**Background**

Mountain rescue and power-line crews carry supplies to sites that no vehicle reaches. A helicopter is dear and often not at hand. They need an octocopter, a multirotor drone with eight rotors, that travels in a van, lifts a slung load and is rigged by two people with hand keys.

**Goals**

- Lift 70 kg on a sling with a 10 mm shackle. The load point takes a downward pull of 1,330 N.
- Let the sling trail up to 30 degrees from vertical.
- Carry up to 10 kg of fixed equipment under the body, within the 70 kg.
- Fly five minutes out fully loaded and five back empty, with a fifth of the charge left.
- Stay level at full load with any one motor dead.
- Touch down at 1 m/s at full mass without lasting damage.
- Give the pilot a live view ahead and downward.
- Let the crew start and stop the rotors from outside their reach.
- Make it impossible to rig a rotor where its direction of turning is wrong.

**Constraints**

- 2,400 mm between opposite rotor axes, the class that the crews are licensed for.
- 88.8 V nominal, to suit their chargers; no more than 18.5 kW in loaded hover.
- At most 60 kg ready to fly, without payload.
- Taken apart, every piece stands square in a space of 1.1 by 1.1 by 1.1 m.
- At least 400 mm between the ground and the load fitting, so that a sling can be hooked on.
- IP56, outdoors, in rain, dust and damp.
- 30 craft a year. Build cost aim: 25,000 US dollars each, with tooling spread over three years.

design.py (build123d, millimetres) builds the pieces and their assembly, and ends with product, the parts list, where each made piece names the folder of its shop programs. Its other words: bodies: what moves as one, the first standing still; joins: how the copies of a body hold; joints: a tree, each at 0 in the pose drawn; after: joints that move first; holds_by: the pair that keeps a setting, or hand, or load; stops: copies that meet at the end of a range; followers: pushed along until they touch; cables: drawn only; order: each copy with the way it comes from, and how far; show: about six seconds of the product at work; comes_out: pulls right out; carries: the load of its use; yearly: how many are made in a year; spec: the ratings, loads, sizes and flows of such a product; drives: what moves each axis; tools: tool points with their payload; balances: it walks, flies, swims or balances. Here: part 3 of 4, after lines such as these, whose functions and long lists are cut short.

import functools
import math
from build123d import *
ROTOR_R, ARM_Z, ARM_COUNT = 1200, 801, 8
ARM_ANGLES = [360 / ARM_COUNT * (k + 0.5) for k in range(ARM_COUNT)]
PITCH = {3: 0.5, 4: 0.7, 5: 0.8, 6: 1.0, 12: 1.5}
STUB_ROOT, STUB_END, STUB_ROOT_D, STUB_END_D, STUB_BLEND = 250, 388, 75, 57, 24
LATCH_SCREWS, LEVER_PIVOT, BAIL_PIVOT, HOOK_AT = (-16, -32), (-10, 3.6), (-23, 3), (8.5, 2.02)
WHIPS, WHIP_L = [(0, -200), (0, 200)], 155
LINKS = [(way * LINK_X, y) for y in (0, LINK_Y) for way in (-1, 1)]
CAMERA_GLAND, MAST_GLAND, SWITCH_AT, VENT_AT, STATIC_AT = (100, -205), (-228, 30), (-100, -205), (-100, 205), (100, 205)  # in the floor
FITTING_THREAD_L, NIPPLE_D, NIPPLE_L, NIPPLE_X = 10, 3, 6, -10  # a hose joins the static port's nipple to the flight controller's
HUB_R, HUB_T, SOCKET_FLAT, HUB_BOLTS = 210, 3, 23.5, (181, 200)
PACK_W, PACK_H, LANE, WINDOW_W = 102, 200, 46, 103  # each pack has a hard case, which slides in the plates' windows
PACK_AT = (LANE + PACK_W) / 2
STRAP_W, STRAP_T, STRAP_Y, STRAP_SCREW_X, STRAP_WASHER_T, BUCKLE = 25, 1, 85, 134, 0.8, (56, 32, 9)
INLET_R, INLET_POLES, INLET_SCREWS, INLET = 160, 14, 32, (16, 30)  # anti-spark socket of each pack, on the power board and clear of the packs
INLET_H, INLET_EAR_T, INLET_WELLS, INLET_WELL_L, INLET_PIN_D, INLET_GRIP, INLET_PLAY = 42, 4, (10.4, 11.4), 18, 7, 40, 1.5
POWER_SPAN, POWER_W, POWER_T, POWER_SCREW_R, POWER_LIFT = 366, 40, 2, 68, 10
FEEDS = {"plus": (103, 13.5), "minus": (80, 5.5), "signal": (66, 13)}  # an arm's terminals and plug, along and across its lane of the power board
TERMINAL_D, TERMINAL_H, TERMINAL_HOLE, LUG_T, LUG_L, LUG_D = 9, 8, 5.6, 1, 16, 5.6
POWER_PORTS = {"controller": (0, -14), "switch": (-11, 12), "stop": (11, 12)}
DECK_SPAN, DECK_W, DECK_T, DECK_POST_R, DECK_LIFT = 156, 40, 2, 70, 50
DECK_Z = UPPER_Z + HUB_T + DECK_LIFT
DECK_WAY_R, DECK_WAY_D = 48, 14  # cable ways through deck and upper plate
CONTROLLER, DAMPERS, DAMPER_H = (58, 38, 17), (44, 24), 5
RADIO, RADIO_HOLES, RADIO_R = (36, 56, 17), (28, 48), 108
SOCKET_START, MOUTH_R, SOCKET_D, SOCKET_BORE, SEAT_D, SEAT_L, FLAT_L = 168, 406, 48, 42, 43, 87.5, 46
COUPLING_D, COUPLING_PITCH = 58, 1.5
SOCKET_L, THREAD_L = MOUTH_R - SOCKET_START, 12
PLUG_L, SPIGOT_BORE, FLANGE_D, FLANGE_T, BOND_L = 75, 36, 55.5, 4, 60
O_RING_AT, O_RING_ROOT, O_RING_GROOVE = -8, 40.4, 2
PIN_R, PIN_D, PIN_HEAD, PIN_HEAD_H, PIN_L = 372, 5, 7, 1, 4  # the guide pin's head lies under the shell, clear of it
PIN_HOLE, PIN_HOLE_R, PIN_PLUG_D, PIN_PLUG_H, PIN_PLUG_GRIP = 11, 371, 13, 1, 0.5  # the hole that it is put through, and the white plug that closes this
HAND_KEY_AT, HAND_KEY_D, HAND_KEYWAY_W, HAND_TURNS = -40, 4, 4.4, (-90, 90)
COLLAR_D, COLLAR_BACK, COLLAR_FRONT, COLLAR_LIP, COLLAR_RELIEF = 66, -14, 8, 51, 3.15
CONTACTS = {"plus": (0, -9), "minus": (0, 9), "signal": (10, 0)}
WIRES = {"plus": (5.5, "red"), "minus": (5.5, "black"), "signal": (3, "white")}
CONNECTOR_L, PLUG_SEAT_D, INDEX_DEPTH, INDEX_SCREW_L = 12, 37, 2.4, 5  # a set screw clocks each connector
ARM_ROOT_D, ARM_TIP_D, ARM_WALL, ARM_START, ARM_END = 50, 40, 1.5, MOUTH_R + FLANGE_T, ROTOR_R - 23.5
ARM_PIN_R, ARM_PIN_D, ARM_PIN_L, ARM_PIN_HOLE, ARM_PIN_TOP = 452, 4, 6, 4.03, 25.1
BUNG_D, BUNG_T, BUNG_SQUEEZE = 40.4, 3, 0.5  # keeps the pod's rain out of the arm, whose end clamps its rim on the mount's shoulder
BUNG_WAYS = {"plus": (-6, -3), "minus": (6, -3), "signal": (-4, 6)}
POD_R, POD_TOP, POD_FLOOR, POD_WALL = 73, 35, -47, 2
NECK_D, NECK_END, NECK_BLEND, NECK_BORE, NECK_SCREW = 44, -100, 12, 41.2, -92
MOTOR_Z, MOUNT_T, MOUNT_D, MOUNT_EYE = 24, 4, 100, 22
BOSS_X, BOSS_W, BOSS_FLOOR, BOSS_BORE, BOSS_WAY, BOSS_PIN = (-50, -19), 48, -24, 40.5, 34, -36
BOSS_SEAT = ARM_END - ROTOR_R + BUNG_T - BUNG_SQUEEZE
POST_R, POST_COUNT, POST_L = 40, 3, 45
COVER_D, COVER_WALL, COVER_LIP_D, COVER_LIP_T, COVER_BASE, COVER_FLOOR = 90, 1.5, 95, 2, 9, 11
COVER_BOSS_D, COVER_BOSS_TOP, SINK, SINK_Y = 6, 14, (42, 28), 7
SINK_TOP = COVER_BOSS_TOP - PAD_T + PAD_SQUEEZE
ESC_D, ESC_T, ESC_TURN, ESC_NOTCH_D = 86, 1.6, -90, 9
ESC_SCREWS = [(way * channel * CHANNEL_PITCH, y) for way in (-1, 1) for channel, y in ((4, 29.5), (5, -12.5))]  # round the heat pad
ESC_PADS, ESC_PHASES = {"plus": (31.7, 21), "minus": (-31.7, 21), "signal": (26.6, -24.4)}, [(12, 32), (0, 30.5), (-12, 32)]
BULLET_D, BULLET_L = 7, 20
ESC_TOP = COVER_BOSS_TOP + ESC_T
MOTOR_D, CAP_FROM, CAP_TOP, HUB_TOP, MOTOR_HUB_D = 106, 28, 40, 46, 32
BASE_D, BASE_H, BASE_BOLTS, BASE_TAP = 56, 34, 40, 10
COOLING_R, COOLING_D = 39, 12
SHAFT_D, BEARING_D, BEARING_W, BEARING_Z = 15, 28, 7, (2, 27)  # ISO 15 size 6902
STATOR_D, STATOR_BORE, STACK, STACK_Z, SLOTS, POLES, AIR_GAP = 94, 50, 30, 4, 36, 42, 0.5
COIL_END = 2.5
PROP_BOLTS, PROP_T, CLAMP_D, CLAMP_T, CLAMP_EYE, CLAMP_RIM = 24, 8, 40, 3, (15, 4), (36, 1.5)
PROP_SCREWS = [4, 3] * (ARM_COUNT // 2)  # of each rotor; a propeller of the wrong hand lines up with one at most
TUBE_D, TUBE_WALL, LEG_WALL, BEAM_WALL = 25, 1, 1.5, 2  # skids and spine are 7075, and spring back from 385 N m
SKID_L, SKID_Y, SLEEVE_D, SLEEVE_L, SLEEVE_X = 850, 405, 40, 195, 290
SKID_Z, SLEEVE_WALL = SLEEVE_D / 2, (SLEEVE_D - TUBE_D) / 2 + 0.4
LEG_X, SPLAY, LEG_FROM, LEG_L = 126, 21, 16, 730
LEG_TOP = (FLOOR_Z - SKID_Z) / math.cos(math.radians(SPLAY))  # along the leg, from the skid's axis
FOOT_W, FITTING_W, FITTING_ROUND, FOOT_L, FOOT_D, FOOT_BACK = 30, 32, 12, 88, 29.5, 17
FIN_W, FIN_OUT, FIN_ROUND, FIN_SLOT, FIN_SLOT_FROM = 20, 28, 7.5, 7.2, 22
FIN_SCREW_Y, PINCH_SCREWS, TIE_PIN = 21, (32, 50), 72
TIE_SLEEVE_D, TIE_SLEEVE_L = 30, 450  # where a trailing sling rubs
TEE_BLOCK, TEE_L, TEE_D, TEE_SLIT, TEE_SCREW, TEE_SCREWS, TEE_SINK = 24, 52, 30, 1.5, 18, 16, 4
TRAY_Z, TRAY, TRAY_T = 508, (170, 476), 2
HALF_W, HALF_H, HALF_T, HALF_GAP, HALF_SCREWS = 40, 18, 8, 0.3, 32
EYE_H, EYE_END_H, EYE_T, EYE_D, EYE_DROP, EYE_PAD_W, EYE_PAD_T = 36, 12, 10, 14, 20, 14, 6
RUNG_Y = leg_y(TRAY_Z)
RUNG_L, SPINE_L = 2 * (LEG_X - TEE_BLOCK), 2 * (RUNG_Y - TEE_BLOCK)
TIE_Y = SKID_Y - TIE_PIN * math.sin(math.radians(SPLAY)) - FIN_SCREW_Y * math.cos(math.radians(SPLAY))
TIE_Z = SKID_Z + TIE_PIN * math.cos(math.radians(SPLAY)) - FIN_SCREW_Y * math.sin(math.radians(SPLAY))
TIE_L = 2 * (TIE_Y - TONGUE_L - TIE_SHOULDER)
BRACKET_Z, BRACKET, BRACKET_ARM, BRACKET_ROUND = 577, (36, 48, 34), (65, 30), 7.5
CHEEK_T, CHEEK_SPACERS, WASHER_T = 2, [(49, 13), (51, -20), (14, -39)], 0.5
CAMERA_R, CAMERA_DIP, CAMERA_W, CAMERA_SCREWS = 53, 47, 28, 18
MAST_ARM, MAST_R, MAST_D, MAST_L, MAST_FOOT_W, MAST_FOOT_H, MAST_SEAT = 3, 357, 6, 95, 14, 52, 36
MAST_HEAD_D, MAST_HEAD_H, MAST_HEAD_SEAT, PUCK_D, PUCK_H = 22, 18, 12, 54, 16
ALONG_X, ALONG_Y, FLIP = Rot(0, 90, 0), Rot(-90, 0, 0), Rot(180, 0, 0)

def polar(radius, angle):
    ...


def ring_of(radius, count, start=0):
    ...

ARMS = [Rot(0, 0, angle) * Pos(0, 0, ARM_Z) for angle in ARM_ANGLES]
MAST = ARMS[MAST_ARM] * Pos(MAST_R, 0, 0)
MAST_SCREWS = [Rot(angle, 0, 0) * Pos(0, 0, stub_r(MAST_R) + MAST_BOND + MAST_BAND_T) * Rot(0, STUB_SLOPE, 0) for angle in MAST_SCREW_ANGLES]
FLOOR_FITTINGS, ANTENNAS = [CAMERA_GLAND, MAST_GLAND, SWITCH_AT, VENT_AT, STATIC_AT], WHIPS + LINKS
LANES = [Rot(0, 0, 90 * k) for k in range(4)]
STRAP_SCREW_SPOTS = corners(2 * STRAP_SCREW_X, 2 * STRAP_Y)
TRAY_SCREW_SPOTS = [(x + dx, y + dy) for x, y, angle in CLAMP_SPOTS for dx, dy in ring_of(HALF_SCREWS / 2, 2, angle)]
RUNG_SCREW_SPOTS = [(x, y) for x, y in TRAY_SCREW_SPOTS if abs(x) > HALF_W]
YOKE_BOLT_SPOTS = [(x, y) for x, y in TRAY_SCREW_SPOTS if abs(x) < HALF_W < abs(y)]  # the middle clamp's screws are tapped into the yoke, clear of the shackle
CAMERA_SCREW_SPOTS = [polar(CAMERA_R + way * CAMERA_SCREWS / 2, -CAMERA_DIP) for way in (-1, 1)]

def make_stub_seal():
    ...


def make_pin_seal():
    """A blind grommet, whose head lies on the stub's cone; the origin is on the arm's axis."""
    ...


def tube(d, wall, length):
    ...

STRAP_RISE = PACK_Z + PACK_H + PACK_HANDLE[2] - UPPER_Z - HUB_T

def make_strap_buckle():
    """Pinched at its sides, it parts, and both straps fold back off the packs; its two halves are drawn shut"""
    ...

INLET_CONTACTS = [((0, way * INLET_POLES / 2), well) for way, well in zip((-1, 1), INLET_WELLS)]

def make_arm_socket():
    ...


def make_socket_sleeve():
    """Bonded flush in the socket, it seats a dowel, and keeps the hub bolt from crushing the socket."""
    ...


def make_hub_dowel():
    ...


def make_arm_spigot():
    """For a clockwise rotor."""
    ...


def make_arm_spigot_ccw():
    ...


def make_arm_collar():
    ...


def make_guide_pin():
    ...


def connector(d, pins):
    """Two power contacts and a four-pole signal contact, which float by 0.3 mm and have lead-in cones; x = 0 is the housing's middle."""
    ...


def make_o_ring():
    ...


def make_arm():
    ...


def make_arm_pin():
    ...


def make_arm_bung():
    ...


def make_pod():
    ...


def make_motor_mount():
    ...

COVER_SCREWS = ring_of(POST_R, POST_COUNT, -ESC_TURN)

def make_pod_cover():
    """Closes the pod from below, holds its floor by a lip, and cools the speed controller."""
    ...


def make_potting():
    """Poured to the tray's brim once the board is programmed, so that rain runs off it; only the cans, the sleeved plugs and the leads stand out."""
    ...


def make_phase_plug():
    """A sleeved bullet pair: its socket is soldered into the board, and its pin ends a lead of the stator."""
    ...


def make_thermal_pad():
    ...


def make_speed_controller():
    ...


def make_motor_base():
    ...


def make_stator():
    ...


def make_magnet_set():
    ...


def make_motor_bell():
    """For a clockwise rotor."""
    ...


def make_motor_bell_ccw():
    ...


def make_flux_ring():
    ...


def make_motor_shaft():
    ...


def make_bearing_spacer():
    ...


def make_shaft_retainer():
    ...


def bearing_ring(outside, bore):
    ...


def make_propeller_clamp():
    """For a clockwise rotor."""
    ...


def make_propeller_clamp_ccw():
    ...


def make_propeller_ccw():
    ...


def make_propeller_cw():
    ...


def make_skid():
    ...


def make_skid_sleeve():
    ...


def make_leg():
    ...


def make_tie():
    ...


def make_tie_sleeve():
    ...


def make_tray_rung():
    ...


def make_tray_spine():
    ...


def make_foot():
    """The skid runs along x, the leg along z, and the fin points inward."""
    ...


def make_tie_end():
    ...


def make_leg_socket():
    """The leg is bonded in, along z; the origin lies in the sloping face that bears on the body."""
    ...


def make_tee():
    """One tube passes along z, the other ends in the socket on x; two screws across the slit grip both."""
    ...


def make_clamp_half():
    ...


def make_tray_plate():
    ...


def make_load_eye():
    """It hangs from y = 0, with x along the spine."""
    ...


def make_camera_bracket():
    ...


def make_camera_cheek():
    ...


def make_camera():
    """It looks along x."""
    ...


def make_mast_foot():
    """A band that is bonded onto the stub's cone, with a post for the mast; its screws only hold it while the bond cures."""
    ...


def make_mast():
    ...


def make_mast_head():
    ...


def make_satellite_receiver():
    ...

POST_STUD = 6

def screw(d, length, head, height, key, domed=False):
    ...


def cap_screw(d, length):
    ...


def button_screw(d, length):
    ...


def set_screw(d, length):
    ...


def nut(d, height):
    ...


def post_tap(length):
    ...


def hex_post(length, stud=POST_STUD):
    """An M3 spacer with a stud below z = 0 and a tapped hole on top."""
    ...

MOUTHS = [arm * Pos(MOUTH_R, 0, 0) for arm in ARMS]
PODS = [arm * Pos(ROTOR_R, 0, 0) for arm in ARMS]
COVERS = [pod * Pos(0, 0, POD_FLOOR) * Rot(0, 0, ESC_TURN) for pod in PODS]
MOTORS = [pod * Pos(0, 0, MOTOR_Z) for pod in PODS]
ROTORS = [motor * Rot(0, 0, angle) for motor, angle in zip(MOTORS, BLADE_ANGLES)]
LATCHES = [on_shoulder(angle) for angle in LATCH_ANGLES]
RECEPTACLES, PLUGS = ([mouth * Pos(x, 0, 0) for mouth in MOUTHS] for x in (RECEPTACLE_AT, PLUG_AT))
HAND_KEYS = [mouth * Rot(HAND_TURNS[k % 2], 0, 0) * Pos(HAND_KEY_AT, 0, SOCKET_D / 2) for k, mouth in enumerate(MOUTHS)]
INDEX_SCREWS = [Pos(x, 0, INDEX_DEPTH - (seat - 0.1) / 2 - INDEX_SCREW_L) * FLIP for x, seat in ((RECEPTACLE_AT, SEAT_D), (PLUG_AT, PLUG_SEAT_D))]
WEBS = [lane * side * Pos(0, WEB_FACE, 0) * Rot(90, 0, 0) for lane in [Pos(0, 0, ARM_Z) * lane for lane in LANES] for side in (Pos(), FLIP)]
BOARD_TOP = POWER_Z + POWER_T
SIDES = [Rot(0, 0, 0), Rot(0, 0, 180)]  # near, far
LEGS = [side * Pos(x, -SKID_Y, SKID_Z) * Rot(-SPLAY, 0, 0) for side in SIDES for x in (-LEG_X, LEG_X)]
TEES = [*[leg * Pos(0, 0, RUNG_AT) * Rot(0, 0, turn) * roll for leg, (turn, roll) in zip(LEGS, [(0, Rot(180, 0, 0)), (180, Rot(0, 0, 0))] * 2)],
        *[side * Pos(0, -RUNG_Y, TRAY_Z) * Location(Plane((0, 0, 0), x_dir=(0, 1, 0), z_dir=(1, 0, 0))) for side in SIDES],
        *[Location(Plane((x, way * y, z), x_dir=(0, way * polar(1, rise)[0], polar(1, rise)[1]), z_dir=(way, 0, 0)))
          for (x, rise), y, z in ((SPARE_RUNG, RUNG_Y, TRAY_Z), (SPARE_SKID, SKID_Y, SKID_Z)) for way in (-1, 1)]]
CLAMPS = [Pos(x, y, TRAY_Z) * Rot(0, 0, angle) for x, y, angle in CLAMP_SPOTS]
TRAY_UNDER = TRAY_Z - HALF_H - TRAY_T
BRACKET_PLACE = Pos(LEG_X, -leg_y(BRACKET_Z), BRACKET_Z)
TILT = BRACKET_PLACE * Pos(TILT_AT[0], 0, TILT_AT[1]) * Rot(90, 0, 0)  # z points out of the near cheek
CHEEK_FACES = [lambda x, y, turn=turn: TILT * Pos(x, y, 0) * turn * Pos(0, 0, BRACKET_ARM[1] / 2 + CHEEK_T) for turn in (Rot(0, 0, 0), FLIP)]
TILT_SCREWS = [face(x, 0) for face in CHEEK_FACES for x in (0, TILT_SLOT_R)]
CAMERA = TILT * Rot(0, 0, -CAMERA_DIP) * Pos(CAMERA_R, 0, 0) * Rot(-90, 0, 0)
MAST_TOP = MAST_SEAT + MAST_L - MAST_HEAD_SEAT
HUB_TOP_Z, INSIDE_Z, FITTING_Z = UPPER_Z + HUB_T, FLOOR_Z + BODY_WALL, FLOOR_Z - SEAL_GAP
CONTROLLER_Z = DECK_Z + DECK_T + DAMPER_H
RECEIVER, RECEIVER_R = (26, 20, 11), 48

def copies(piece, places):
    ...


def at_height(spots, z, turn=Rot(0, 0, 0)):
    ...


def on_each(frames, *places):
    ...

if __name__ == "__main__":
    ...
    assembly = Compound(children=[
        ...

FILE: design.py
        *copies(make_strap_buckle(), at_height([(0, -STRAP_Y), (0, STRAP_Y)], HUB_TOP_Z + STRAP_RISE)),  # Strap buckle
        *copies(tube(9, 2.35, STRAP_WASHER_T), at_height(STRAP_SCREW_SPOTS, HUB_TOP_Z + STRAP_T)),  # Strap washer
        *copies(button_screw(4, 6), at_height(STRAP_SCREW_SPOTS, HUB_TOP_Z + STRAP_T + STRAP_WASHER_T)),  # Strap screw
        *copies(make_arm_socket(), on_each(ARMS, Pos(SOCKET_START, 0, 0))),  # Arm socket
        *copies(make_socket_sleeve(), on_each(ARMS, *[Pos(r, 0, 0) for r in HUB_BOLTS])),  # Socket sleeve
        *copies(make_hub_dowel(), on_each(ARMS, *[Pos(r, 0, 0) for r in HUB_BOLTS])),  # Hub dowel
        *copies(set_screw(HAND_KEY_D, 4), HAND_KEYS),  # Hand key
        *copies(make_guide_pin(), on_each(ARMS, Pos(PIN_R, 0, SOCKET_D / 2))),  # Guide pin
        *copies(make_stub_seal(), on_each(ARMS, Pos(STUB_END, 0, 0) * ALONG_X)),  # Stub seal
        *copies(make_pin_seal(), on_each(ARMS, Pos(PIN_HOLE_R, 0, 0))),  # Pin seal
        *copies(connector(SEAT_D - 0.1, False), RECEPTACLES),  # Arm receptacle
        *copies(connector(PLUG_SEAT_D - 0.1, True), PLUGS),  # Arm plug
        *copies(set_screw(3, INDEX_SCREW_L), on_each(MOUTHS, *INDEX_SCREWS)),  # Connector screw
        *copies(make_arm_spigot(), MOUTHS[::2]),  # Arm spigot
        *copies(make_arm_spigot_ccw(), MOUTHS[1::2]),  # Arm spigot CCW

        *copies(make_o_ring(), on_each(MOUTHS, Pos(O_RING_AT, 0, 0) * ALONG_X)),  # O-ring
        *copies(make_arm_collar(), MOUTHS),  # Arm collar
        *copies(set_screw(3, 5), on_each(MOUTHS, Pos(FLANGE_T / 2, 0, -FLANGE_D / 2 - 5) * FLIP)),  # Collar screw
        *copies(make_arm(), on_each(ARMS, Pos(ARM_START, 0, 0))),  # Arm
        *copies(make_pod(), PODS),  # Pod
        *copies(screw(2.9, 6.5, 5.5, 2.4, 2), on_each(PODS, Pos(NECK_SCREW, 0, NECK_D / 2))),  # Neck screw
        *copies(make_motor_mount(), PODS),  # Motor mount
        *copies(make_arm_pin(), on_each(ARMS, Pos(ARM_PIN_R, 0, -ARM_PIN_TOP), Pos(ROTOR_R + BOSS_PIN, 0, BOSS_FLOOR))),  # Arm pin
        *copies(make_arm_bung(), on_each(PODS, Pos(BOSS_SEAT - BUNG_T, 0, 0) * ALONG_X)),  # Arm bung
        *copies(hex_post(POST_L, MOUNT_T), on_each(PODS, *at_height(ring_of(POST_R, POST_COUNT), MOTOR_Z - MOUNT_T, FLIP))),  # Pod post
        *copies(make_pod_cover(), COVERS),  # Pod cover
        *copies(cap_screw(3, 20), on_each(COVERS, *at_height(COVER_SCREWS, COVER_BASE, FLIP))),  # Cover screw
        *copies(make_thermal_pad(), on_each(COVERS, Pos(0, 0, SINK_TOP))),  # Thermal pad
        *copies(make_speed_controller(), on_each(COVERS, Pos(0, 0, COVER_BOSS_TOP))),  # Speed controller
        *copies(cap_screw(3, 6), on_each(COVERS, *at_height(ESC_SCREWS, ESC_TOP))),  # Controller screw
        *copies(make_phase_plug(), on_each(COVERS, *at_height(ESC_PHASES, ESC_TOP))),  # Phase plug
        *copies(make_potting(), COVERS),  # Potting
        *copies(make_motor_base(), MOTORS),  # Motor base
        *copies(cap_screw(4, 12), on_each(MOTORS, *at_height(ring_of(BASE_BOLTS / 2, 4, 45), -MOUNT_T, FLIP))),  # Motor screw
        *copies(make_stator(), MOTORS),  # Stator
        *copies(bearing_ring(BEARING_D, 19.6), on_each(MOTORS, *[Pos(0, 0, z) for z in BEARING_Z])),  # Bearing outer ring
        *copies(bearing_ring(19.2, SHAFT_D), on_each(ROTORS, *[Pos(0, 0, z) for z in BEARING_Z])),  # Bearing inner ring
        *copies(make_bearing_spacer(), ROTORS),  # Bearing spacer
        *copies(make_motor_shaft(), ROTORS),  # Motor shaft
        *copies(make_shaft_retainer(), ROTORS),  # Shaft retainer
        *copies(cap_screw(5, 12), on_each(ROTORS, FLIP)),  # Shaft screw
        *copies(make_motor_bell(), ROTORS[::2]),  # Motor bell
        *copies(make_motor_bell_ccw(), ROTORS[1::2]),  # Motor bell CCW
        *copies(make_flux_ring(), ROTORS),  # Flux ring
        *copies(make_magnet_set(), ROTORS),  # Magnet set
        *copies(make_propeller_cw(), on_each(ROTORS[::2], Pos(0, 0, HUB_TOP + PROP_T / 2))),  # Propeller CW
        *copies(make_propeller_ccw(), on_each(ROTORS[1::2], Pos(0, 0, HUB_TOP + PROP_T / 2))),  # Propeller CCW
        *copies(make_propeller_clamp(), on_each(ROTORS[::2], Pos(0, 0, HUB_TOP + PROP_T))),  # Propeller clamp
        *copies(make_propeller_clamp_ccw(), on_each(ROTORS[1::2], Pos(0, 0, HUB_TOP + PROP_T))),  # Propeller clamp CCW
        *copies(cap_screw(4, 20), [place for rotor, n in zip(ROTORS, PROP_SCREWS) for place in on_each([rotor], *at_height(ring_of(PROP_BOLTS / 2, n, 180 / n), HUB_TOP + PROP_T + CLAMP_T))]),  # Propeller screw
        *copies(make_skid(), on_each(SIDES, Pos(-SKID_L / 2, -SKID_Y, SKID_Z) * ALONG_X)),  # Skid
        *copies(make_skid_sleeve(), on_each(SIDES, *[Pos(x - SLEEVE_L / 2, -SKID_Y, SKID_Z) * ALONG_X for x in (-SLEEVE_X, SLEEVE_X)])),  # Skid sleeve
        *copies(make_foot(), LEGS),  # Foot
        *copies(cap_screw(4, 20), on_each(LEGS, *[Pos(FIN_W / 2, FIN_SCREW_Y, z) * ALONG_X for z in (*PINCH_SCREWS, TIE_PIN)])),  # Foot screw
        *copies(set_screw(4, 5), on_each(LEGS, Pos(0, TUBE_D / 2 + 5, 0) * ALONG_Y)),  # Skid screw
        *copies(make_leg(), on_each(LEGS, Pos(0, 0, LEG_FROM))),  # Leg
        *copies(make_leg_socket(), on_each(LEGS, Pos(0, 0, LEG_TOP))),  # Leg socket
        *copies(make_tie_sleeve(), [Pos(x, -TIE_SLEEVE_L / 2, TIE_Z) * ALONG_Y for x in (-LEG_X, LEG_X)]),  # Tie sleeve
        *copies(make_tie(), [Pos(x, -TIE_L / 2, TIE_Z) * ALONG_Y for x in (-LEG_X, LEG_X)]),  # Tie
        *copies(make_tie_end(), [Pos(x, 0, TIE_Z) * side * Pos(0, -TIE_Y, 0) * ALONG_Y for x in (-LEG_X, LEG_X) for side in SIDES]),  # Tie end
        *copies(make_tee(), TEES),  # Tee
        *copies(cap_screw(4, 25), on_each(TEES, *[Pos(TEE_SCREW, FITTING_W / 2 - TEE_SINK, way * TEE_SCREWS / 2) * ALONG_Y for way in (-1, 1)])),  # Tee screw
        *copies(make_tray_rung(), on_each(SIDES, Pos(-RUNG_L / 2, -RUNG_Y, TRAY_Z) * ALONG_X)),  # Tray rung
        *copies(make_tray_spine(), [Pos(0, -SPINE_L / 2, TRAY_Z) * ALONG_Y]),  # Tray spine
        *copies(make_clamp_half(), on_each(CLAMPS, Rot(90, 0, 0), Rot(-90, 0, 0))),  # Clamp half
        *copies(make_tray_plate(), [Pos(0, 0, TRAY_UNDER)]),  # Tray plate
        *copies(cap_screw(4, 45), at_height([spot for spot in TRAY_SCREW_SPOTS if spot not in YOKE_BOLT_SPOTS], TRAY_Z + HALF_H)),  # Tray screw
        *copies(cap_screw(4, 50), at_height(YOKE_BOLT_SPOTS, TRAY_Z + HALF_H)),  # Yoke bolt
        *copies(nut(4, 5), at_height(RUNG_SCREW_SPOTS, TRAY_UNDER, FLIP) + at_height(YOKE_BOLT_SPOTS, TRAY_UNDER - EYE_PAD_T, FLIP)),  # Tray nut
        *copies(make_load_eye(), [Pos(0, 0, TRAY_UNDER) * Rot(0, 0, 90) * Rot(90, 0, 0)]),  # Load eye
        *copies(make_camera_bracket(), [BRACKET_PLACE]),  # Camera bracket
        *copies(set_screw(5, 6), [BRACKET_PLACE * Pos(-TUBE_D / 2 - 6, 0, 0) * Rot(0, -90, 0)]),  # Bracket screw
        *copies(make_camera_cheek(), [TILT * Pos(0, 0, z) for z in (BRACKET_ARM[1] / 2, -BRACKET_ARM[1] / 2 - CHEEK_T)]),  # Camera cheek
        *copies(make_camera(), [CAMERA]),  # Camera
        *copies(tube(5.5, 1.25, BRACKET_ARM[1]), [TILT * Pos(*spot, -BRACKET_ARM[1] / 2) for spot in CHEEK_SPACERS]),  # Cheek spacer
        *copies(tube(7, 1.9, WASHER_T), TILT_SCREWS),  # Tilt washer
        *copies(button_screw(3, 8), on_each(TILT_SCREWS, Pos(0, 0, WASHER_T))),  # Tilt screw
        *copies(button_screw(3, 8), [face(*p) for face in CHEEK_FACES for p in (*CHEEK_SPACERS, *CAMERA_SCREW_SPOTS)]),  # Cheek screw
        *copies(make_mast_foot(), [MAST]),  # Mast foot
        *copies(screw(2.9, 6.5, 5.5, 2.4, 2), on_each([MAST], *MAST_SCREWS)),  # Mast screw
        *copies(make_mast(), [MAST * Pos(0, 0, MAST_SEAT)]),  # Mast
        *copies(make_mast_head(), [MAST * Pos(0, 0, MAST_TOP)]),  # Mast head
        *copies(make_satellite_receiver(), [MAST * Pos(0, 0, MAST_TOP + MAST_HEAD_H)]),  # Satellite receiver
    ])


# ---------------------------------------------------------------- electrics
# Rail 88.8 V (100.8 V charged): four 24S 9 Ah packs in parallel, each through its finger-proof anti-spark plug (the isolator) into one end
#   of the power board, which has a suppressor there; 208 A in loaded hover and 600 A at peak in all. A pack holds 384 Wh/l and 186 Wh/kg.
#   With a fifth in reserve, their 3.2 kWh last about 30 minutes unloaded and 8 with 70 kg.
# Motors 1 to 8: 26 A in hover and 75 A at peak, each through its own 100 A fuse and speed controller (150 V transistors, 800 uF, shunt and
#   thermistor), which gets two 10 AWG wires and a signal lead (throttle, enable, report and their own return) through socket, plug and arm.
#   All four cores end at optical couplers, so no motor current and no pack voltage can reach them. The controllers report current, temperature
#   and arming in turn on one shared line. 4400 rpm takes 71 V, and 11 V more is lost in windings, leads and packs. No brake or encoder.
# Rail 12 V, 1.6 A, from a fused 160 V converter on the power board: data radio, video radio and camera.
# Rail 5 V, 2 A, from either of two such converters, through diodes: flight controller, receiver, satellite receiver and stop receiver.
#   Each converter's fuse breaks 1500 A; a shorted converter draws about 900 A.
# Radio: each radio has a whip under the floor, and each receiver two short antennas there, on coaxial leads.
# Height: the barometers breathe through a hose and a static port in the floor, apart from the air round the packs.
# Stop: the enable line runs through the arming switch and the stop receiver's relay in series, each with two contacts and doubled wires,
#   and on to each arm through a resistor of its own. It lights an optical relay that switches the gate drivers' supply, and no processor has
#   a pin on it. The relay opens at power-up, and the craft is armed so; the crew closes it from outside the rotors, and opens it with a
#   guarded button on a transmitter of its own. It latches: a lost link leaves it as it is. The stop receiver
#   reports its link through the power board to the flight controller, which then lands and stops the motors.

def cable(d, colour, body, frame, points, end_body=None, bend=3.4):
    """A cable along straight runs through those points of a frame, with an arc at each corner."""
    points = [(frame * Pos(*p)).position for p in points]
    ways = [(b - a).normalized() for a, b in zip(points, points[1:])]
    through = [(points[0], ways[0])]
    for corner, before, after in zip(points[1:], ways, ways[1:]):
        half, radius = math.radians(before.get_angle(after)) / 2, bend * d
        lead = radius * math.tan(half)
        through.append((corner - before * lead, before))
        if half > 0.4:
            through.append((corner + (after - before).normalized() * radius * (1 / math.cos(half) - 1), (before + after).normalized()))
        through.append((corner + after * lead, after))
    through.append((points[-1], ways[-1]))
    rows = [[body, [round(v, 2) for v in p], [round(v, 4) for v in way]] for p, way in through]
    rows[-1][0] = end_body or body
    return {"d": d, "finish": f"{colour} silicone", "through": rows}


def feed(k, pole):
    """From its lug or plug on the power board along the lane, through the web, past the hub's sleeves and into the receptacle of arm k."""
    side, (along, across), (y, z) = 1 if k % 2 == 0 else -1, FEEDS[pole], CONTACTS[pole]
    lane, level = Rot(0, 0, ARM_ANGLES[k] - side * ARM_ANGLES[0]), BOARD_TOP + TERMINAL_H + LUG_D / 2 + 0.1
    bend, beside, height = {"plus": (132.5, 10, -4), "minus": (142, 10, 3), "signal": (137.5, 12, 9)}[pole]
    in_arm = lambda r, y, z: tuple((Rot(0, 0, side * ARM_ANGLES[0]) * Pos(r, y, ARM_Z + z)).position)
    if pole == "signal":
        run = [(along, side * across, BOARD_TOP + 4), (along, side * across, level + 8), (110, side * 10, level + 8), (124, side * 10, level + 4.4), (bend, side * 10, level + 4.4),
               (bend + 4, side * 30, level + 4.4), in_arm(158, -side * beside, height)]
    else:
        run = [(along + LUG_L, side * across, level), (bend, side * across, level), in_arm(156, -side * beside, height)]
    return cable(*WIRES[pole], "frame", lane, [*run, in_arm(215, -side * beside, height), in_arm(295, y, z), in_arm(MOUTH_R - SEAT_L, y, z)], bend=3.1)


def on_board(spot, z):
    """A place over the speed controller, from the pod's middle."""
    return tuple((Rot(0, 0, ESC_TURN) * Pos(*spot, z)).position)


def arm_wire(k, pole):
    """The speed controller's own lead, soldered on the bench. It is drawn through bung and arm, and its contact is crimped on and clicks into the plug; the bow is its slack."""
    (y, z), tip, start = CONTACTS[pole], BUNG_WAYS[pole], MOUTH_R - PLUG_L + CONNECTOR_L - ROTOR_R
    turn = [(-3, *tip), (-1, -27, tip[1])] if pole == "signal" else [(5, *tip)]
    return cable(*WIRES[pole], f"arm {k + 1}", PODS[k], [
        (start, y, z), (start + 110, y, z), *[(x, tip[0], tip[1] + bow) for x, bow in ((-560, 9), (-440, -9), (-320, 9), (-200, -9), (-100, 0))], *turn,
        on_board(ESC_PADS[pole], tip[1]), on_board(ESC_PADS[pole], POD_FLOOR + ESC_TOP)], bend=3.1)


# Each lead of the stator: its height, its way round the pod, and its window in the mount
PHASE_LOOPS = [(2, [(57, -30), (22, -60)], -90), (8, [(60, -22), (42, -52)], -60), (2, [(57, 30), (22, 60)], 90)]


def phase_wire(k, n):
    """From its plug round the pod and up to the windings, long enough to be plugged while the cover hangs under the hatch."""
    level, loop, angle = PHASE_LOOPS[n]
    window = polar(COOLING_R, angle)
    return cable(4, "black", f"arm {k + 1}", PODS[k], [on_board(ESC_PHASES[n], POD_FLOOR + ESC_TOP + BULLET_L), on_board(ESC_PHASES[n], level),
                                                        *[(*p, level) for p in (*loop, window)], (*window, MOTOR_Z + STACK_Z - COIL_END)], bend=3.1)


def pack_wires(lane):
    """From a pack to its plug, with slack to pull it and lay it aside."""
    side, plug = PACK_AT + PACK_W / 2, BOARD_TOP + INLET_H + INLET_GRIP
    return [cable(6.5, colour, "frame", lane, [(side, 52, plug + rise), (INLET_R, 52, plug + rise), (INLET_R, y, plug + rise), (INLET_R, y, plug)], bend=3.05)
            for ((_, y), _), colour, rise in zip(INLET_CONTACTS, ("black", "red"), (46, 34))]


def lead(d, points, end_body=None):
    return cable(d, "black", "frame", Pos(), points, end_body)


def on_mast(x, y, z):
    return tuple((MAST * Pos(x, y, z)).position)


CONTROLLER_SIDE, CONTROLLER_MID, RADIO_MID = CONTROLLER[1] / 2, CONTROLLER_Z + 8, HUB_TOP_Z + 8
RADIO_IN, RADIO_OUT, RECEIVER_TOP = RADIO_R - RADIO[1] / 2, RADIO_R + RADIO[1] / 2, DECK_Z + DECK_T + RECEIVER[2]
CAMERA_BACK, FITTING_TOP = (CAMERA * Pos(0, 0, CAMERA_W / 2)).position, FITTING_Z + FITTING_THREAD_L


def link_lead(home, spot):
    """Coax from the receiver on that side, down to the upper plate, along the lane past a pack's plug, and round the plates' rim to an antenna."""
    end, low = math.copysign(1, spot[0]), HUB_TOP_Z + 5
    port = (home * (RECEIVER_R + RECEIVER[0] / 2), -home * end * 7, DECK_Z + 8)
    lane, beside = port[1] + home * 2, math.copysign(19, port[1])
    return lead(2, [port, (home * 90, lane, port[2]), (home * 90, lane, low), (end * 115, lane, low), (end * 140, beside, low), (end * 220, beside, low), (end * 220, beside, 756), (*spot, 756), (*spot, FITTING_TOP)])


STATIC_LINE = cable(4, "clear", "frame", Pos(), [(NIPPLE_X, CONTROLLER_SIDE + NIPPLE_L, CONTROLLER_Z + CONTROLLER[2] / 2), (NIPPLE_X, 104, CONTROLLER_Z + CONTROLLER[2] / 2), (19.5, 134, 850),
                                                 (19.5, 222, 845), (19.5, 222, 762), (*STATIC_AT, 762), (*STATIC_AT, FITTING_TOP + NIPPLE_L)])
LEADS = [
    lead(4, [(*POWER_PORTS["controller"], BOARD_TOP), (*POWER_PORTS["controller"], 808), (0, -DECK_WAY_R, 812), (0, -DECK_WAY_R, CONTROLLER_MID), (0, -CONTROLLER_SIDE, CONTROLLER_MID)]),
    lead(3, [(-RECEIVER[0] / 2 - RECEIVER_R, 0, DECK_Z + 8), (-75, 0, DECK_Z + 20), (-60, 0, DECK_Z + 42), (-18, 0, DECK_Z + 42), (-18, 0, CONTROLLER_Z + CONTROLLER[2])]),
    lead(3, [(*POWER_PORTS["stop"], BOARD_TOP), (*POWER_PORTS["stop"], 808), (0, DECK_WAY_R, 810), (0, DECK_WAY_R, 916), (20, 20, 916), (RECEIVER_R, 0, 916), (RECEIVER_R, 0, RECEIVER_TOP)]),
    *[lead(3, [(10, way * CONTROLLER_SIDE, CONTROLLER_MID), (10, way * (RADIO_IN + 14), CONTROLLER_MID), (10, way * (RADIO_IN + 14), HUB_TOP_Z + RADIO[2])]) for way in (-1, 1)],
    *[lead(2.5, [(-8, way * RADIO_OUT, RADIO_MID), (-26, way * 152, RADIO_MID), (-26, way * 222, RADIO_MID), (-26, way * 222, 765), (x, y, 757), (x, y, FITTING_TOP)])
      for way, (x, y) in zip((-1, 1), WHIPS)],
    lead(3, [(*POWER_PORTS["switch"], BOARD_TOP), (*POWER_PORTS["switch"], 813), (-6.5, -20, 813), (-6.5, -110, 813), (-17.5, -140, 813), (-17.5, -190, 813), (-36, -220, 813), (-36, -220, 758),
             (*SWITCH_AT, 758), (*SWITCH_AT, FITTING_TOP)]),
    *[link_lead(home, spot) for home, spot in zip((-1, 1, 1, -1), LINKS)],
    lead(4, [(8, -RADIO_OUT, RADIO_MID), (30, -156, RADIO_MID + 4), (125, -195, RADIO_MID + 6),
             (125, -195, 790), (*CAMERA_GLAND, 760), (*CAMERA_GLAND, 598), (150, -200, 598), (232, CAMERA_BACK.Y, 598), (232, CAMERA_BACK.Y, 542), tuple(CAMERA_BACK)], "camera"),
    lead(3, [on_mast(20, 0, MAST_TOP + MAST_HEAD_H), on_mast(20, 0, MAST_TOP + 8), on_mast(0, 6, MAST_TOP - 8), on_mast(0, 6, 68), on_mast(0, 36, 22), on_mast(0, 36, -18), on_mast(-50, 28, -45),
             (-275, 60, 712), (-245, 38, 688), (*MAST_GLAND, 688), (*MAST_GLAND, 880), (-175, 22, 905), (-125, 14, 925), (-18, 14, 925), (-18, 14, CONTROLLER_Z + CONTROLLER[2])]),
]
CABLES = [*[wire(k, pole) for k in range(ARM_COUNT) for wire in (feed, arm_wire) for pole in WIRES],
          *[phase_wire(k, n) for k in range(ARM_COUNT) for n in range(3)],
          *[wire for lane in LANES for wire in pack_wires(lane)], *LEADS, STATIC_LINE]


# ---------------------------------------------------------------- product

def names(piece, count, k=0):
    """The k-th set of so many copies of a piece."""
    return [f"{piece}-{k * count + n + 1}" for n in range(count)]


def one_each(k, *pieces):
    return [f"{piece}-{k + 1}" for piece in pieces]


def way(frame, x, y, z):
    return [round(v, 6) for v in (frame * Pos(x, y, z)).position - frame.position]


def put(what, direction=None, travel=30, frame=Pos(), **words):
    return {"put": [what] if isinstance(what, str) else what, **({"from": way(frame, *direction), "travel": travel} if direction else {}), **words}


def made(piece, material, finish, **words):
    return {piece: {"folder": piece.lower().replace(" ", "_"), "material": material, "finish": finish, **words}}


def bought(piece, name, finish=None, **words):
    return {piece: {"bought": name, **({"finish": finish} if finish else {}), **words}}


def thread(male, d, start, end, pitch=None):
    return {"male": male, "d": d, "pitch": pitch or PITCH[d], "from": list(start), "to": list(end)}


def post(piece, length, grams, stud=POST_STUD):
    return bought(piece, f"hexagon spacer M3 x {length:g}, male-female, stud {stud:g} long", "aluminium", material="aluminium 6061-T6", grams=grams,
                  threads=[thread(True, 3, (0, 0, 0), (0, 0, -stud)), thread(False, 3, (0, 0, length), (0, 0, length - post_tap(length)))])


def through_floor(piece, name, d, grams):
    return bought(piece, name, "black plastic", grams=grams, threads=[thread(True, d, (0, 0, 0), (0, 0, FITTING_THREAD_L), 1.5 if d == 12 else 1)])


AL, AL_HARD, AL_SHEET = "aluminium 6061-T6", "aluminium 7075-T6", "aluminium 5052-H32"
MATT, ANODISED, BLACK_STEEL = "#26282c paint", "#17181a anodised", "blackened steel"
LATCH_NAME, KIT_NAME = "stainless draw latch 55 mm", "frameless outrunner motor 94 x 30, 36N42P, 62 rpm/V, 24S 80 A"
TOP, BELOW, X, MINUS_X, Y, MINUS_Y = (0, 0, 1), (0, 0, -1), (1, 0, 0), (-1, 0, 0), (0, 1, 0), (0, -1, 0)
EIGHT = range(ARM_COUNT)


def propeller(k):
    return f"Propeller {'CCW' if k % 2 else 'CW'}-{k // 2 + 1}"


def spigot(k):
    return handed("Arm spigot", k)


def handed(piece, k):
    return f"{piece}{' CCW' if k % 2 else ''}-{k // 2 + 1}"


def propeller_screws(k):
    first = sum(PROP_SCREWS[:k])
    return [f"Propeller screw-{first + n + 1}" for n in range(PROP_SCREWS[k])]


def arm_bodies(k):
    return {f"arm {k + 1}": [spigot(k), *one_each(k, "Arm", "Arm plug", "O-ring", "Pod", "Neck screw", "Motor mount", "Arm bung", "Pod cover", "Thermal pad", "Speed controller", "Potting", "Motor base", "Stator"),
                             *names("Arm pin", 2, k), names("Connector screw", 2, k)[1], *names("Phase plug", 3, k),
                             *names("Pod post", 3, k), *names("Cover screw", 3, k), *names("Controller screw", 4, k), *names("Motor screw", 4, k), *names("Bearing outer ring", 2, k)],
            f"collar {k + 1}": one_each(k, "Arm collar", "Collar screw"),
            f"rotor {k + 1}": [handed("Motor bell", k), *one_each(k, "Flux ring", "Magnet set", "Motor shaft", "Bearing spacer", "Shaft retainer", "Shaft screw"), handed("Propeller clamp", k),
                               propeller(k), *propeller_screws(k), *names("Bearing inner ring", 2, k)]}


def arm_joins(k):
    pairs = [("Arm socket", "Arm receptacle", "glue"), ("Arm socket", "Guide pin", "glue"), ("Arm", "Pod", "glue"),
             ("Arm", "Motor mount", "glue"), ("Motor base", "Stator", "glue"), ("Flux ring", "Magnet set", "glue"),
             ("Pod cover", "Thermal pad", "glue"), ("Pod cover", "Potting", "glue"), ("Speed controller", "Potting", "glue"), ("Motor mount", "Arm bung", "glue")]
    return [*[[*one_each(k, a, b), how] for a, b, how in pairs], [spigot(k), f"Arm-{k + 1}", "glue"], ["Body-1", f"Stub seal-{k + 1}", "glue"], ["Body-1", f"Pin seal-{k + 1}", "press"],
            *[[seat, pin, "glue"] for seat, pin in zip((spigot(k), f"Motor mount-{k + 1}"), names("Arm pin", 2, k))],
            [handed("Motor bell", k), f"Flux ring-{k + 1}", "glue"], [handed("Motor bell", k), f"Motor shaft-{k + 1}", "press"],
            *[[f"Speed controller-{k + 1}", plug, "solder"] for plug in names("Phase plug", 3, k)],
            *[[f"Arm socket-{k + 1}", sleeve, "glue"] for sleeve in names("Socket sleeve", 2, k)], ["Lower hub plate-1", f"Nut bar-{k + 1}", "glue"],
            *[[f"Motor base-{k + 1}", ring, "press"] for ring in names("Bearing outer ring", 2, k)]]


def arm_joints(k):
    n, out, unscrewed = k + 1, way(ARMS[k], *X), 360 * (PLUG_L + 15) / COUPLING_PITCH
    return [{"name": f"arm {n}", "type": "slide", "on": "frame", "moves": f"arm {n}", "at": tuple(MOUTHS[k].position), "axis": out, "range": [0, PLUG_L + 10], "comes_out": True,
             "after": {f"collar {n}": unscrewed}, "holds_by": [spigot(k), f"Arm collar-{n}"]},
            {"name": f"collar {n}", "type": "screw", "on": "frame", "moves": f"collar {n}", "at": tuple(MOUTHS[k].position), "axis": out, "pitch": COUPLING_PITCH, "range": [0, unscrewed],
             "comes_out": True, "holds_by": [f"Collar screw-{n}", spigot(k)]},
            {"name": f"rotor {n}", "type": "hinge", "on": f"arm {n}", "moves": f"rotor {n}", "at": tuple(MOTORS[k].position), "axis": TOP}]


def arm_steps(k):
    n, arm = k + 1, ARMS[k]
    step = lambda what, direction=None, travel=30, **words: put(what if isinstance(what, list) or what[0] == "@" else f"{what}-{n}", direction, travel, arm, **words)
    lower, upper = zip(names("Bearing outer ring", 2, k), names("Bearing inner ring", 2, k))
    root_pin, tip_pin = names("Arm pin", 2, k)
    return [{"group": f"bell {n}", "steps": [step([handed("Motor bell", k)]), step("Motor shaft", TOP, 60), step("Flux ring", BELOW, 40), step("Magnet set", BELOW, 40)]},
            {"group": f"drive {n}", "steps": [
                step("Motor base"), step("Stator", TOP, 40), step(list(upper), TOP), step("Bearing spacer", BELOW), step(list(lower), BELOW), step(f"@bell {n}", TOP, 50),
                step("Shaft retainer", BELOW), step("Shaft screw", BELOW), step("Motor mount", BELOW), step(names("Motor screw", 4, k), BELOW, 60), step(names("Pod post", 3, k), BELOW, 60),
                step("Arm bung", MINUS_X, 40)]},
            {"group": f"controller {n}", "steps": [step("Speed controller"), step(names("Phase plug", 3, k), TOP)]},
            {"group": f"cover {n}", "steps": [step("Pod cover"), step("Thermal pad", TOP), step(f"@controller {n}", TOP), step(names("Controller screw", 4, k), TOP), step("Potting", in_place="poured")]},
            {"group": f"arm {n}", "steps": [
                step("Arm"), step("Arm collar", MINUS_X, 40), step([spigot(k)], MINUS_X, 90), step([root_pin], BELOW), step("O-ring", in_place="opened"), step("Collar screw", BELOW)]},
            {"group": f"pod {n}", "steps": [step("Pod"), step(f"@drive {n}", TOP, 100)]},
            {"group": f"wing {n}", "steps": [
                step(f"@arm {n}"), step(f"@pod {n}", X, 100), step("Neck screw", TOP), step([tip_pin], BELOW, 40), step(f"@cover {n}", BELOW, 50), step(names("Cover screw", 3, k), BELOW, 40),
                step("Arm plug", MINUS_X), step(names("Connector screw", 2, k)[1:], BELOW)]},
            step(f"@wing {n}", X, 110), step([propeller(k)], TOP), step([handed("Propeller clamp", k)], TOP), step(propeller_screws(k), TOP)]


def tee_screws(*tees):
    return [put(names("Tee screw", 2, n - 1), Y, 35, TEES[n - 1]) for n in tees]


def side_steps(k):
    """One side of the landing gear: skid, feet, legs and rung."""
    side, leg = SIDES[k], LEGS[2 * k]
    feet, sleeves, legs = (names(piece, 2, k) for piece in ("Foot", "Skid sleeve", "Leg"))
    left, right, spine, spare, skid_spare = 2 * k + 1, 2 * k + 2, 5 + k, 7 + k, 9 + k
    return [{"group": f"rung {k + 1}", "steps": [put(f"Tray rung-{k + 1}"), put(f"Tee-{spine}", X, 140, side), put(f"Tee-{spare}", MINUS_X, 170), put(f"Tee-{left}", MINUS_X, 40, side), put(f"Tee-{right}", X, 40, side)]},
            {"group": f"side {k + 1}", "steps": [
                put(f"Skid-{k + 1}"), put(f"Tee-{skid_spare}", MINUS_X, 420), *tee_screws(skid_spare), put(feet[0], MINUS_X, 330, side), put(feet[1], X, 330, side),
                put(sleeves[0], MINUS_X, 250, side), put(sleeves[1], X, 250, side), put(legs, TOP, 90, leg), put(f"@rung {k + 1}", TOP, 260, leg), *tee_screws(left, right, spare),
                *([put("Camera bracket-1", TOP, 200, leg), put("Bracket screw-1", MINUS_X)] if k == 0 else []),
                put(names("Leg socket", 2, k), TOP, 60, leg), put(names("Skid screw", 2, k), Y, 20, leg)]}]


# O-rings and grommets, listed as "opened", are stretched or squeezed into their places
ORDER = [
    *side_steps(0), *side_steps(1), put("@side 1"),
    *[step for k in (0, 1) for step in (
        {"group": f"tie {k + 1}", "steps": [put(f"Tie-{k + 1}"), put(f"Tie sleeve-{k + 1}", Y, 600), put(f"Tie end-{2 * k + 1}", MINUS_Y, 40), put(f"Tie end-{2 * k + 2}", Y, 40)]}, put(f"@tie {k + 1}", Y, 40))],
    put("Tray spine-1", Y, 40), put("@side 2", Y, 60), *tee_screws(5, 6), *[put(names("Foot screw", 3, k), X, 30, LEGS[k]) for k in range(4)],
    put(names("Clamp half", 14)[::2], TOP), put(names("Clamp half", 14)[1::2], BELOW), put("Tray plate-1", BELOW), put("Load eye-1", BELOW), put([*names("Tray screw", 10), *names("Yoke bolt", 4)], TOP, 55), put(names("Tray nut", 12), BELOW),
    {"group": "camera", "steps": [put("Camera-1"), put("Camera cheek-1", MINUS_Y), put(names("Cheek screw", 5)[3:], MINUS_Y), put(names("Cheek spacer", 3), Y, 40), put(names("Cheek screw", 3), MINUS_Y),
                                  put("Camera cheek-2", Y), put(names("Cheek screw", 5, 1), Y)]},
    put("@camera", X, 70), *[put(names(piece, 2, k), side) for k, side in enumerate((MINUS_Y, Y)) for piece in ("Tilt washer", "Tilt screw")],

    {"group": "shell", "steps": [
        put("Body-1"), put("Lid gasket-1", TOP),
        *[step for k, latch in enumerate(LATCHES) for step in (put(one_each(k, "Latch", "Latch lever", "Latch bail"), TOP, 20, latch), put(names("Latch screw", 2, k), path=[way(latch, 0, 0, -120), [0, 0, 150]]))],
        put(names("Fitting seal", 5), BELOW), put([*names("Cable gland", 2), "Arming switch-1", "Membrane vent-1", "Static port-1"], BELOW),
        *[put(f"Floor nut-{k + 1}", path=[[0, 0, 20], [-x / 2, -y / 2, 0], [0, 0, 200]]) for k, (x, y) in enumerate(FLOOR_FITTINGS)],
        put("Mast foot-1", X, 60, MAST), *[put(f"Mast screw-{k + 1}", TOP, 20, MAST * frame) for k, frame in enumerate(MAST_SCREWS)],
        *[put(f"Stub seal-{k + 1}", X, 20, ARMS[k]) for k in EIGHT]]},
    put("@shell", TOP, 60), put(names("Antenna seal", 6), BELOW), put([*names("Whip antenna", 2), *names("Link antenna", 4)], BELOW, 20),
    *[put(f"Antenna nut-{k + 1}", path=[[0, 0, 20], [-x / 2, -y / 2, 0], [0, 0, 200]]) for k, (x, y) in enumerate(ANTENNAS)],
    put("Pack floor-1", TOP, 220), put(names("Pack pad", 4), TOP, 220), put(names("Pillar", 8), TOP, 220),
    {"group": "power", "steps": [put("Power board-1"), put(names("Feed terminal", 16), TOP), put(names("Pack socket", 4), TOP)]},
    {"group": "lower hub", "steps": [put("Lower hub plate-1"), put(names("Nut bar", 8), BELOW), put(names("Board post", 12), TOP), put("@power", TOP), put(names("Board screw", 4), TOP), put(names("Socket screw", 8), TOP, 60),
                                     *[put(f"Hub web-{k + 1}", BELOW, 20, web) for k, web in enumerate(WEBS)], put(names("Web screw", 32), BELOW), put(names("Web grommet", 8), in_place="opened")]},
    put("@lower hub", TOP, 170), put(names("Pillar screw", 8), TOP, 220), put(names("Leg bolt", 8), BELOW, 40),
    *[step for k in EIGHT for step in (
        {"group": f"socket {k + 1}", "steps": [put(f"Arm socket-{k + 1}"), put(names("Socket sleeve", 2, k), TOP, 60), put(f"Arm receptacle-{k + 1}", X, 110, ARMS[k]),
                                               put(names("Connector screw", 2, k)[0], BELOW), put(f"Hand key-{k + 1}", TOP, 20, HAND_KEYS[k])]},
        put(f"@socket {k + 1}", X, 240, ARMS[k]))],
    put(names("Guide pin", 8), TOP), put(names("Pin seal", 8), TOP), put(names("Feed lug", 16), TOP, 140), put(names("Feed screw", 16), TOP, 140),
    {"group": "upper hub", "steps": [put("Upper hub plate-1"), put(names("Plate grommet", 2), in_place="opened"), put(["Data radio-1", "Video radio-1"], TOP), put(names("Radio screw", 8), TOP), put(names("Deck post", 4), TOP)]},
    put("@upper hub", TOP, 120), put(names("Hub dowel", 16), TOP, 170), put(names("Hub washer", 16), TOP, 120), put(names("Hub bolt", 16), TOP, 160), put(names("Web screw", 32, 1), TOP, 120),
    {"group": "deck", "steps": [put("Deck-1"), put(names("Deck grommet", 2), in_place="opened"), put(names("Damper", 4), TOP), put("Flight controller-1", TOP), put(["Receiver-1", "Stop receiver-1"], TOP)]},
    put("@deck", TOP, 80), put(names("Deck screw", 4), TOP, 80),
    put("Mast-1", TOP), put("Mast head-1", TOP), put("Satellite receiver-1", TOP),
    *[step for k in EIGHT for step in arm_steps(k)],
    put(names("Pack", 4), TOP, 220), put(names("Pack plug", 4), TOP, 110),
    *[step for k in (0, 1) for step in ({"group": f"strap {k + 1}", "steps": [put(f"Strap buckle-{k + 1}"), put(names("Pack strap", 2, k), TOP)]}, put(f"@strap {k + 1}", TOP, 120))],
    put(names("Strap washer", 4), TOP, 120), put(names("Strap screw", 4), TOP, 120),
    {"group": "lid", "steps": [put("Lid-1"), *[step for k, latch in enumerate(LATCHES) for step in (put(f"Latch keeper-{k + 1}", TOP, 20, latch), put(names("Keeper rivet", 2, k), TOP, 20, latch))]]},
    put("@lid", TOP, 40, aside={f"Latch bail-{k + 1}": way(latch, 0, -20, 15) for k, latch in enumerate(LATCHES)}),
]

product = {
    "name": "Heavy-lift octocopter, 2400 mm",
    "yearly": 30,
    "pieces": {
        **made("Body", "PA6", "#282a2f plastic"), **made("Lid", "PA6", "#31353d plastic"), **made("Lid gasket", "foam", "black rubber"), **made("Pod", "PA6", "#1d1e21 plastic"),
        **made("Pack floor", AL_SHEET, ANODISED), **made("Pack pad", "rubber EPDM", "black rubber"), **made("Pillar", AL, "aluminium"), **made("Lower hub plate", AL_HARD, ANODISED), **made("Upper hub plate", AL_HARD, ANODISED),
        **made("Nut bar", AL, "aluminium"), **made("Socket sleeve", AL_HARD, "aluminium"), **made("Deck", AL_SHEET, ANODISED), **made("Power board", "FR4", "green"), **made("Speed controller", "FR4", "green"),
        **made("Arm socket", AL, ANODISED, threads=[thread(True, COUPLING_D, (SOCKET_L, 0, 0), (SOCKET_L - THREAD_L, 0, 0), COUPLING_PITCH)]),
        **made("Arm collar", AL, ANODISED, threads=[thread(False, COUPLING_D, (COLLAR_BACK, 0, 0), (FLANGE_T - COLLAR_RELIEF, 0, 0), COUPLING_PITCH)]),
        **made("Arm spigot", AL_HARD, ANODISED), **made("Guide pin", "stainless steel 303", "stainless steel"), **made("Arm bung", "rubber EPDM", "black rubber"),
        **made("Motor mount", AL, ANODISED), **made("Pod cover", AL, ANODISED), **made("Motor base", AL, ANODISED), **made("Motor bell", AL, "aluminium"),
        **made("Flux ring", "mild steel S235", "black paint"), **made("Motor shaft", "stainless steel 303", "stainless steel"), **made("Bearing spacer", AL, "aluminium"),
        **made("Shaft retainer", "stainless steel 303", "stainless steel"), **made("Propeller clamp", AL, ANODISED),
        **made("Motor bell CCW", AL, "aluminium"), **made("Propeller clamp CCW", AL, ANODISED), **made("Tie sleeve", "PA12", "black plastic"),
        **made("Skid", AL_HARD, MATT), **made("Leg", AL, MATT), **made("Tie", AL, MATT), **made("Tray rung", AL, MATT), **made("Tray spine", AL_HARD, MATT), **made("Skid sleeve", "foam", "#2e2f32 rubber"),
        **made("Foot", AL, ANODISED), **made("Tie end", AL_HARD, ANODISED), **made("Leg socket", AL, ANODISED), **made("Tee", AL, ANODISED), **made("Clamp half", AL, ANODISED),
        **made("Tray plate", AL, MATT), **made("Load eye", AL, ANODISED), **made("Camera bracket", AL, ANODISED), **made("Camera cheek", AL_SHEET, ANODISED),
        **made("Mast foot", "PA12", "black plastic"), **made("Mast", AL_HARD, ANODISED), **made("Mast head", AL, "aluminium"),
        **made("Hub web", AL, ANODISED), **made("Hub dowel", AL_HARD, "aluminium"), **made("Arm spigot CCW", AL_HARD, ANODISED), **made("Stub seal", "rubber EPDM", "black rubber"),
        **bought("Arm", "tapered carbon tube 50 to 40 x 1.5, roll-wrapped, cut and drilled by its supplier", MATT, material="carbon fibre", grams=245),
        **bought("Propeller CW", "carbon propeller 34 x 11.5 in, clockwise, drilled to order with four screw holes", "#4a4e5a paint", material="carbon fibre", grams=210),
        **bought("Propeller CCW", "carbon propeller 34 x 11.5 in, anticlockwise, drilled to order with three screw holes", "#4a4e5a paint", material="carbon fibre", grams=210),
        **bought("Thermal pad", "self-adhesive thermal gap pad 42 x 28 x 1, 6 W/mK", "grey rubber", material="rubber", grams=3.5),
        **bought("Potting", "heat-conducting silicone potting resin", "grey rubber", material="silicone", grams=58),
        **bought("Pin seal", "blind grommet for an 11 mm hole", "white rubber", material="silicone", grams=0.5),
        **bought("Web grommet", "oval cable grommet 24 x 11 for 1.6 mm sheet", "black rubber", material="rubber", grams=1),
        **bought("Phase plug", "bullet connector pair 5.5 mm, 100 A, in a sealing sleeve", "black plastic", material="brass C360", grams=4),
        **bought("Feed terminal", "solder-in screw terminal M4, 100 A", "tin", material="brass C360", grams=4, threads=[thread(False, 4, (0, 0, TERMINAL_H), (0, 0, 0))]),
        **bought("Feed lug", "crimp ring lug 6 mm2 M4", "tin", material="copper", grams=2),
        **bought("Plate grommet", "cable grommet 9 x 14 for 3 mm sheet", "black rubber", material="rubber", grams=1), **bought("Deck grommet", "cable grommet 9 x 14 for 2 mm sheet", "black rubber", material="rubber", grams=1),
        **bought("Fitting seal", "EPDM sealing washer M12", "black rubber", material="rubber EPDM", grams=0.2), **bought("Antenna seal", "EPDM sealing washer M6", "black rubber", material="rubber EPDM", grams=0.1),
        **bought("Tilt washer", "DIN137 M3", "stainless steel"),
        **bought("Stator", KIT_NAME, "copper", grams=755), **bought("Magnet set", KIT_NAME, "nickel", grams=146),
        **bought("Bearing outer ring", "BEARING 6902"), **bought("Bearing inner ring", "BEARING 6902"), **bought("O-ring", "ORING 40x1.5"),
        **bought("Arm receptacle", "sealed round receptacle, 2 power contacts 250 V 80 A and 4 signal contacts", "black plastic", grams=28),
        **bought("Arm plug", "sealed round plug, 2 power contacts 250 V 80 A and 4 signal contacts", "black plastic", grams=24),
        **bought("Pack", "lithium polymer battery 24S 88.8 V 9 Ah 25C in a hard case, with strap handle, 200 A fuse, protection and thermistor", "#27406e plastic", grams=4300),
        **bought("Pack socket", "finger-proof anti-spark board socket, 2 poles 250 V 150 A", "yellow plastic", grams=36), **bought("Pack plug", "finger-proof anti-spark plug, 2 poles 250 V 150 A", "yellow plastic", grams=34),
        **bought("Pack strap", "polyester webbing strap 25 mm with an eyelet", "red fabric", material="fabric", grams=6, flexible=True),
        **bought("Strap buckle", "side-release buckle 25 mm, adjustable", "black plastic", material="acetal (POM)", grams=9),
        **bought("Flight controller", "flight controller 5 V 3 W, three inertial sensors, and two barometers on a static nipple", "orange plastic", grams=55),
        **bought("Damper", "self-adhesive gel damper 10 x 5", "blue rubber", material="rubber", grams=0.5), **bought("Receiver", "radio receiver 5 V 0.5 W with two antenna ports", "black plastic", grams=9),
        **bought("Stop receiver", "radio stop receiver 5 V 0.5 W with two antenna ports, a latching two-contact relay and a link signal", "red plastic", grams=12),
        **bought("Data radio", "data radio 12 V 3 W", "aluminium", grams=65), **bought("Video radio", "video radio 12 V 6 W", "aluminium", grams=70),
        **bought("Satellite receiver", "satellite receiver and compass 5 V 0.5 W", "white plastic", grams=38),
        **bought("Camera", "flight camera 12 V 2 W, lens with an upright field of 110 degrees", "black plastic", grams=42,
                 threads=[thread(False, 3, (x * CAMERA_SCREWS / 2, -BRACKET_ARM[1] / 2, 0), (x * CAMERA_SCREWS / 2, BRACKET_ARM[1] / 2, 0)) for x in (-1, 1)]),
        **through_floor("Whip antenna", "bulkhead whip antenna 155 mm", 6, 18), **through_floor("Arming switch", "two-pole latching push switch M12, IP67, 24 V 1 A", 12, 8),
        **through_floor("Link antenna", "bulkhead stub antenna 45 mm", 6, 8), **through_floor("Static port", "static pressure port M12 with a sintered disc and a 3 mm nipple", 12, 4),
        **through_floor("Membrane vent", "membrane vent M12", 12, 3), **bought("Cable gland", "GLAND M12", "black plastic"),
        **bought("Latch", LATCH_NAME, "stainless steel", grams=8, threads=[thread(False, 3, (0, y, 0), (0, y, 5)) for y in LATCH_SCREWS]),
        **bought("Latch lever", LATCH_NAME, "stainless steel", grams=6), **bought("Latch bail", LATCH_NAME, "stainless steel", grams=2), **bought("Latch keeper", "stainless keeper for a 55 mm draw latch", "stainless steel", grams=3),
        **post("Board post", POWER_LIFT, 0.7), **post("Deck post", DECK_LIFT, 3.5), **post("Pod post", POST_L, 3.2, MOUNT_T),
        **bought("Cheek spacer", "round spacer M3 x 30, tapped through", "aluminium", grams=1.4, threads=[thread(False, 3, (0, 0, 0), (0, 0, BRACKET_ARM[1]))]),
        **bought("Keeper rivet", "RIVET 2.5x4"), **bought("Antenna nut", "ISO4035 M6"), **bought("Floor nut", "ISO4035 M12x1.5"), **bought("Tray nut", "ISO10511 M4"),
        **bought("Latch screw", "ISO7380 M3x6"), **bought("Cover screw", "ISO4762 M3x20", BLACK_STEEL), **bought("Tilt screw", "ISO7380 M3x8", "stainless steel"), **bought("Cheek screw", "ISO7380 M3x8", "stainless steel"),
        **bought("Hub washer", "heavy washer DIN 7349, 5.3 x 15 x 2", "zinc steel", material="steel C45", grams=2.4), **bought("Pillar screw", "ISO4762 M5x12"), **bought("Feed screw", "ISO7380 M4x8"), **bought("Connector screw", "ISO4026 M3x5"),
        **bought("Web screw", "ISO7380 M4x10"), **bought("Hand key", "ISO4026 M4x4", "stainless steel"), **bought("Strap screw", "ISO7380 M4x6"), **bought("Strap washer", "ISO7089 M4"),
        **bought("Hub bolt", "ISO4762 M5x65"), **bought("Leg bolt", "ISO4762 M5x20", "stainless steel"), **bought("Board screw", "ISO4762 M3x6"), **bought("Deck screw", "ISO4762 M3x8"),
        **bought("Radio screw", "ISO4762 M3x20"), **bought("Socket screw", "ISO4762 M3x10"), **bought("Controller screw", "ISO4762 M3x6"), **bought("Arm pin", "ISO2338 4x6", "stainless steel"),
        **bought("Motor screw", "ISO4762 M4x12"), **bought("Shaft screw", "ISO4762 M5x12"), **bought("Propeller screw", "ISO4762 M4x20", BLACK_STEEL), **bought("Foot screw", "ISO4762 M4x20", BLACK_STEEL),
        **bought("Tee screw", "ISO4762 M4x25", BLACK_STEEL), **bought("Tray screw", "ISO4762 M4x45", "stainless steel"), **bought("Yoke bolt", "ISO4762 M4x50", "stainless steel"), **bought("Neck screw", "TAPPING 2.9x6.5", "stainless steel"),
        **bought("Mast screw", "TAPPING 2.9x6.5", "stainless steel"), **bought("Collar screw", "ISO4026 M3x5", BLACK_STEEL), **bought("Skid screw", "ISO4026 M4x5", BLACK_STEEL), **bought("Bracket screw", "ISO4026 M5x6", BLACK_STEEL),
    },
    "bodies": {
        "frame": ["Body-1"], **{name: members for k in EIGHT for name, members in arm_bodies(k).items()},
        "lid": ["Lid-1", *names("Latch keeper", 4), *names("Keeper rivet", 8)], **{f"{part} {k + 1}": [f"Latch {part}-{k + 1}"] for part in ("lever", "bail") for k in range(4)},
        "camera": ["Camera-1", *names("Cheek spacer", 3), *names("Camera cheek", 2), *names("Cheek screw", 10)],
    },
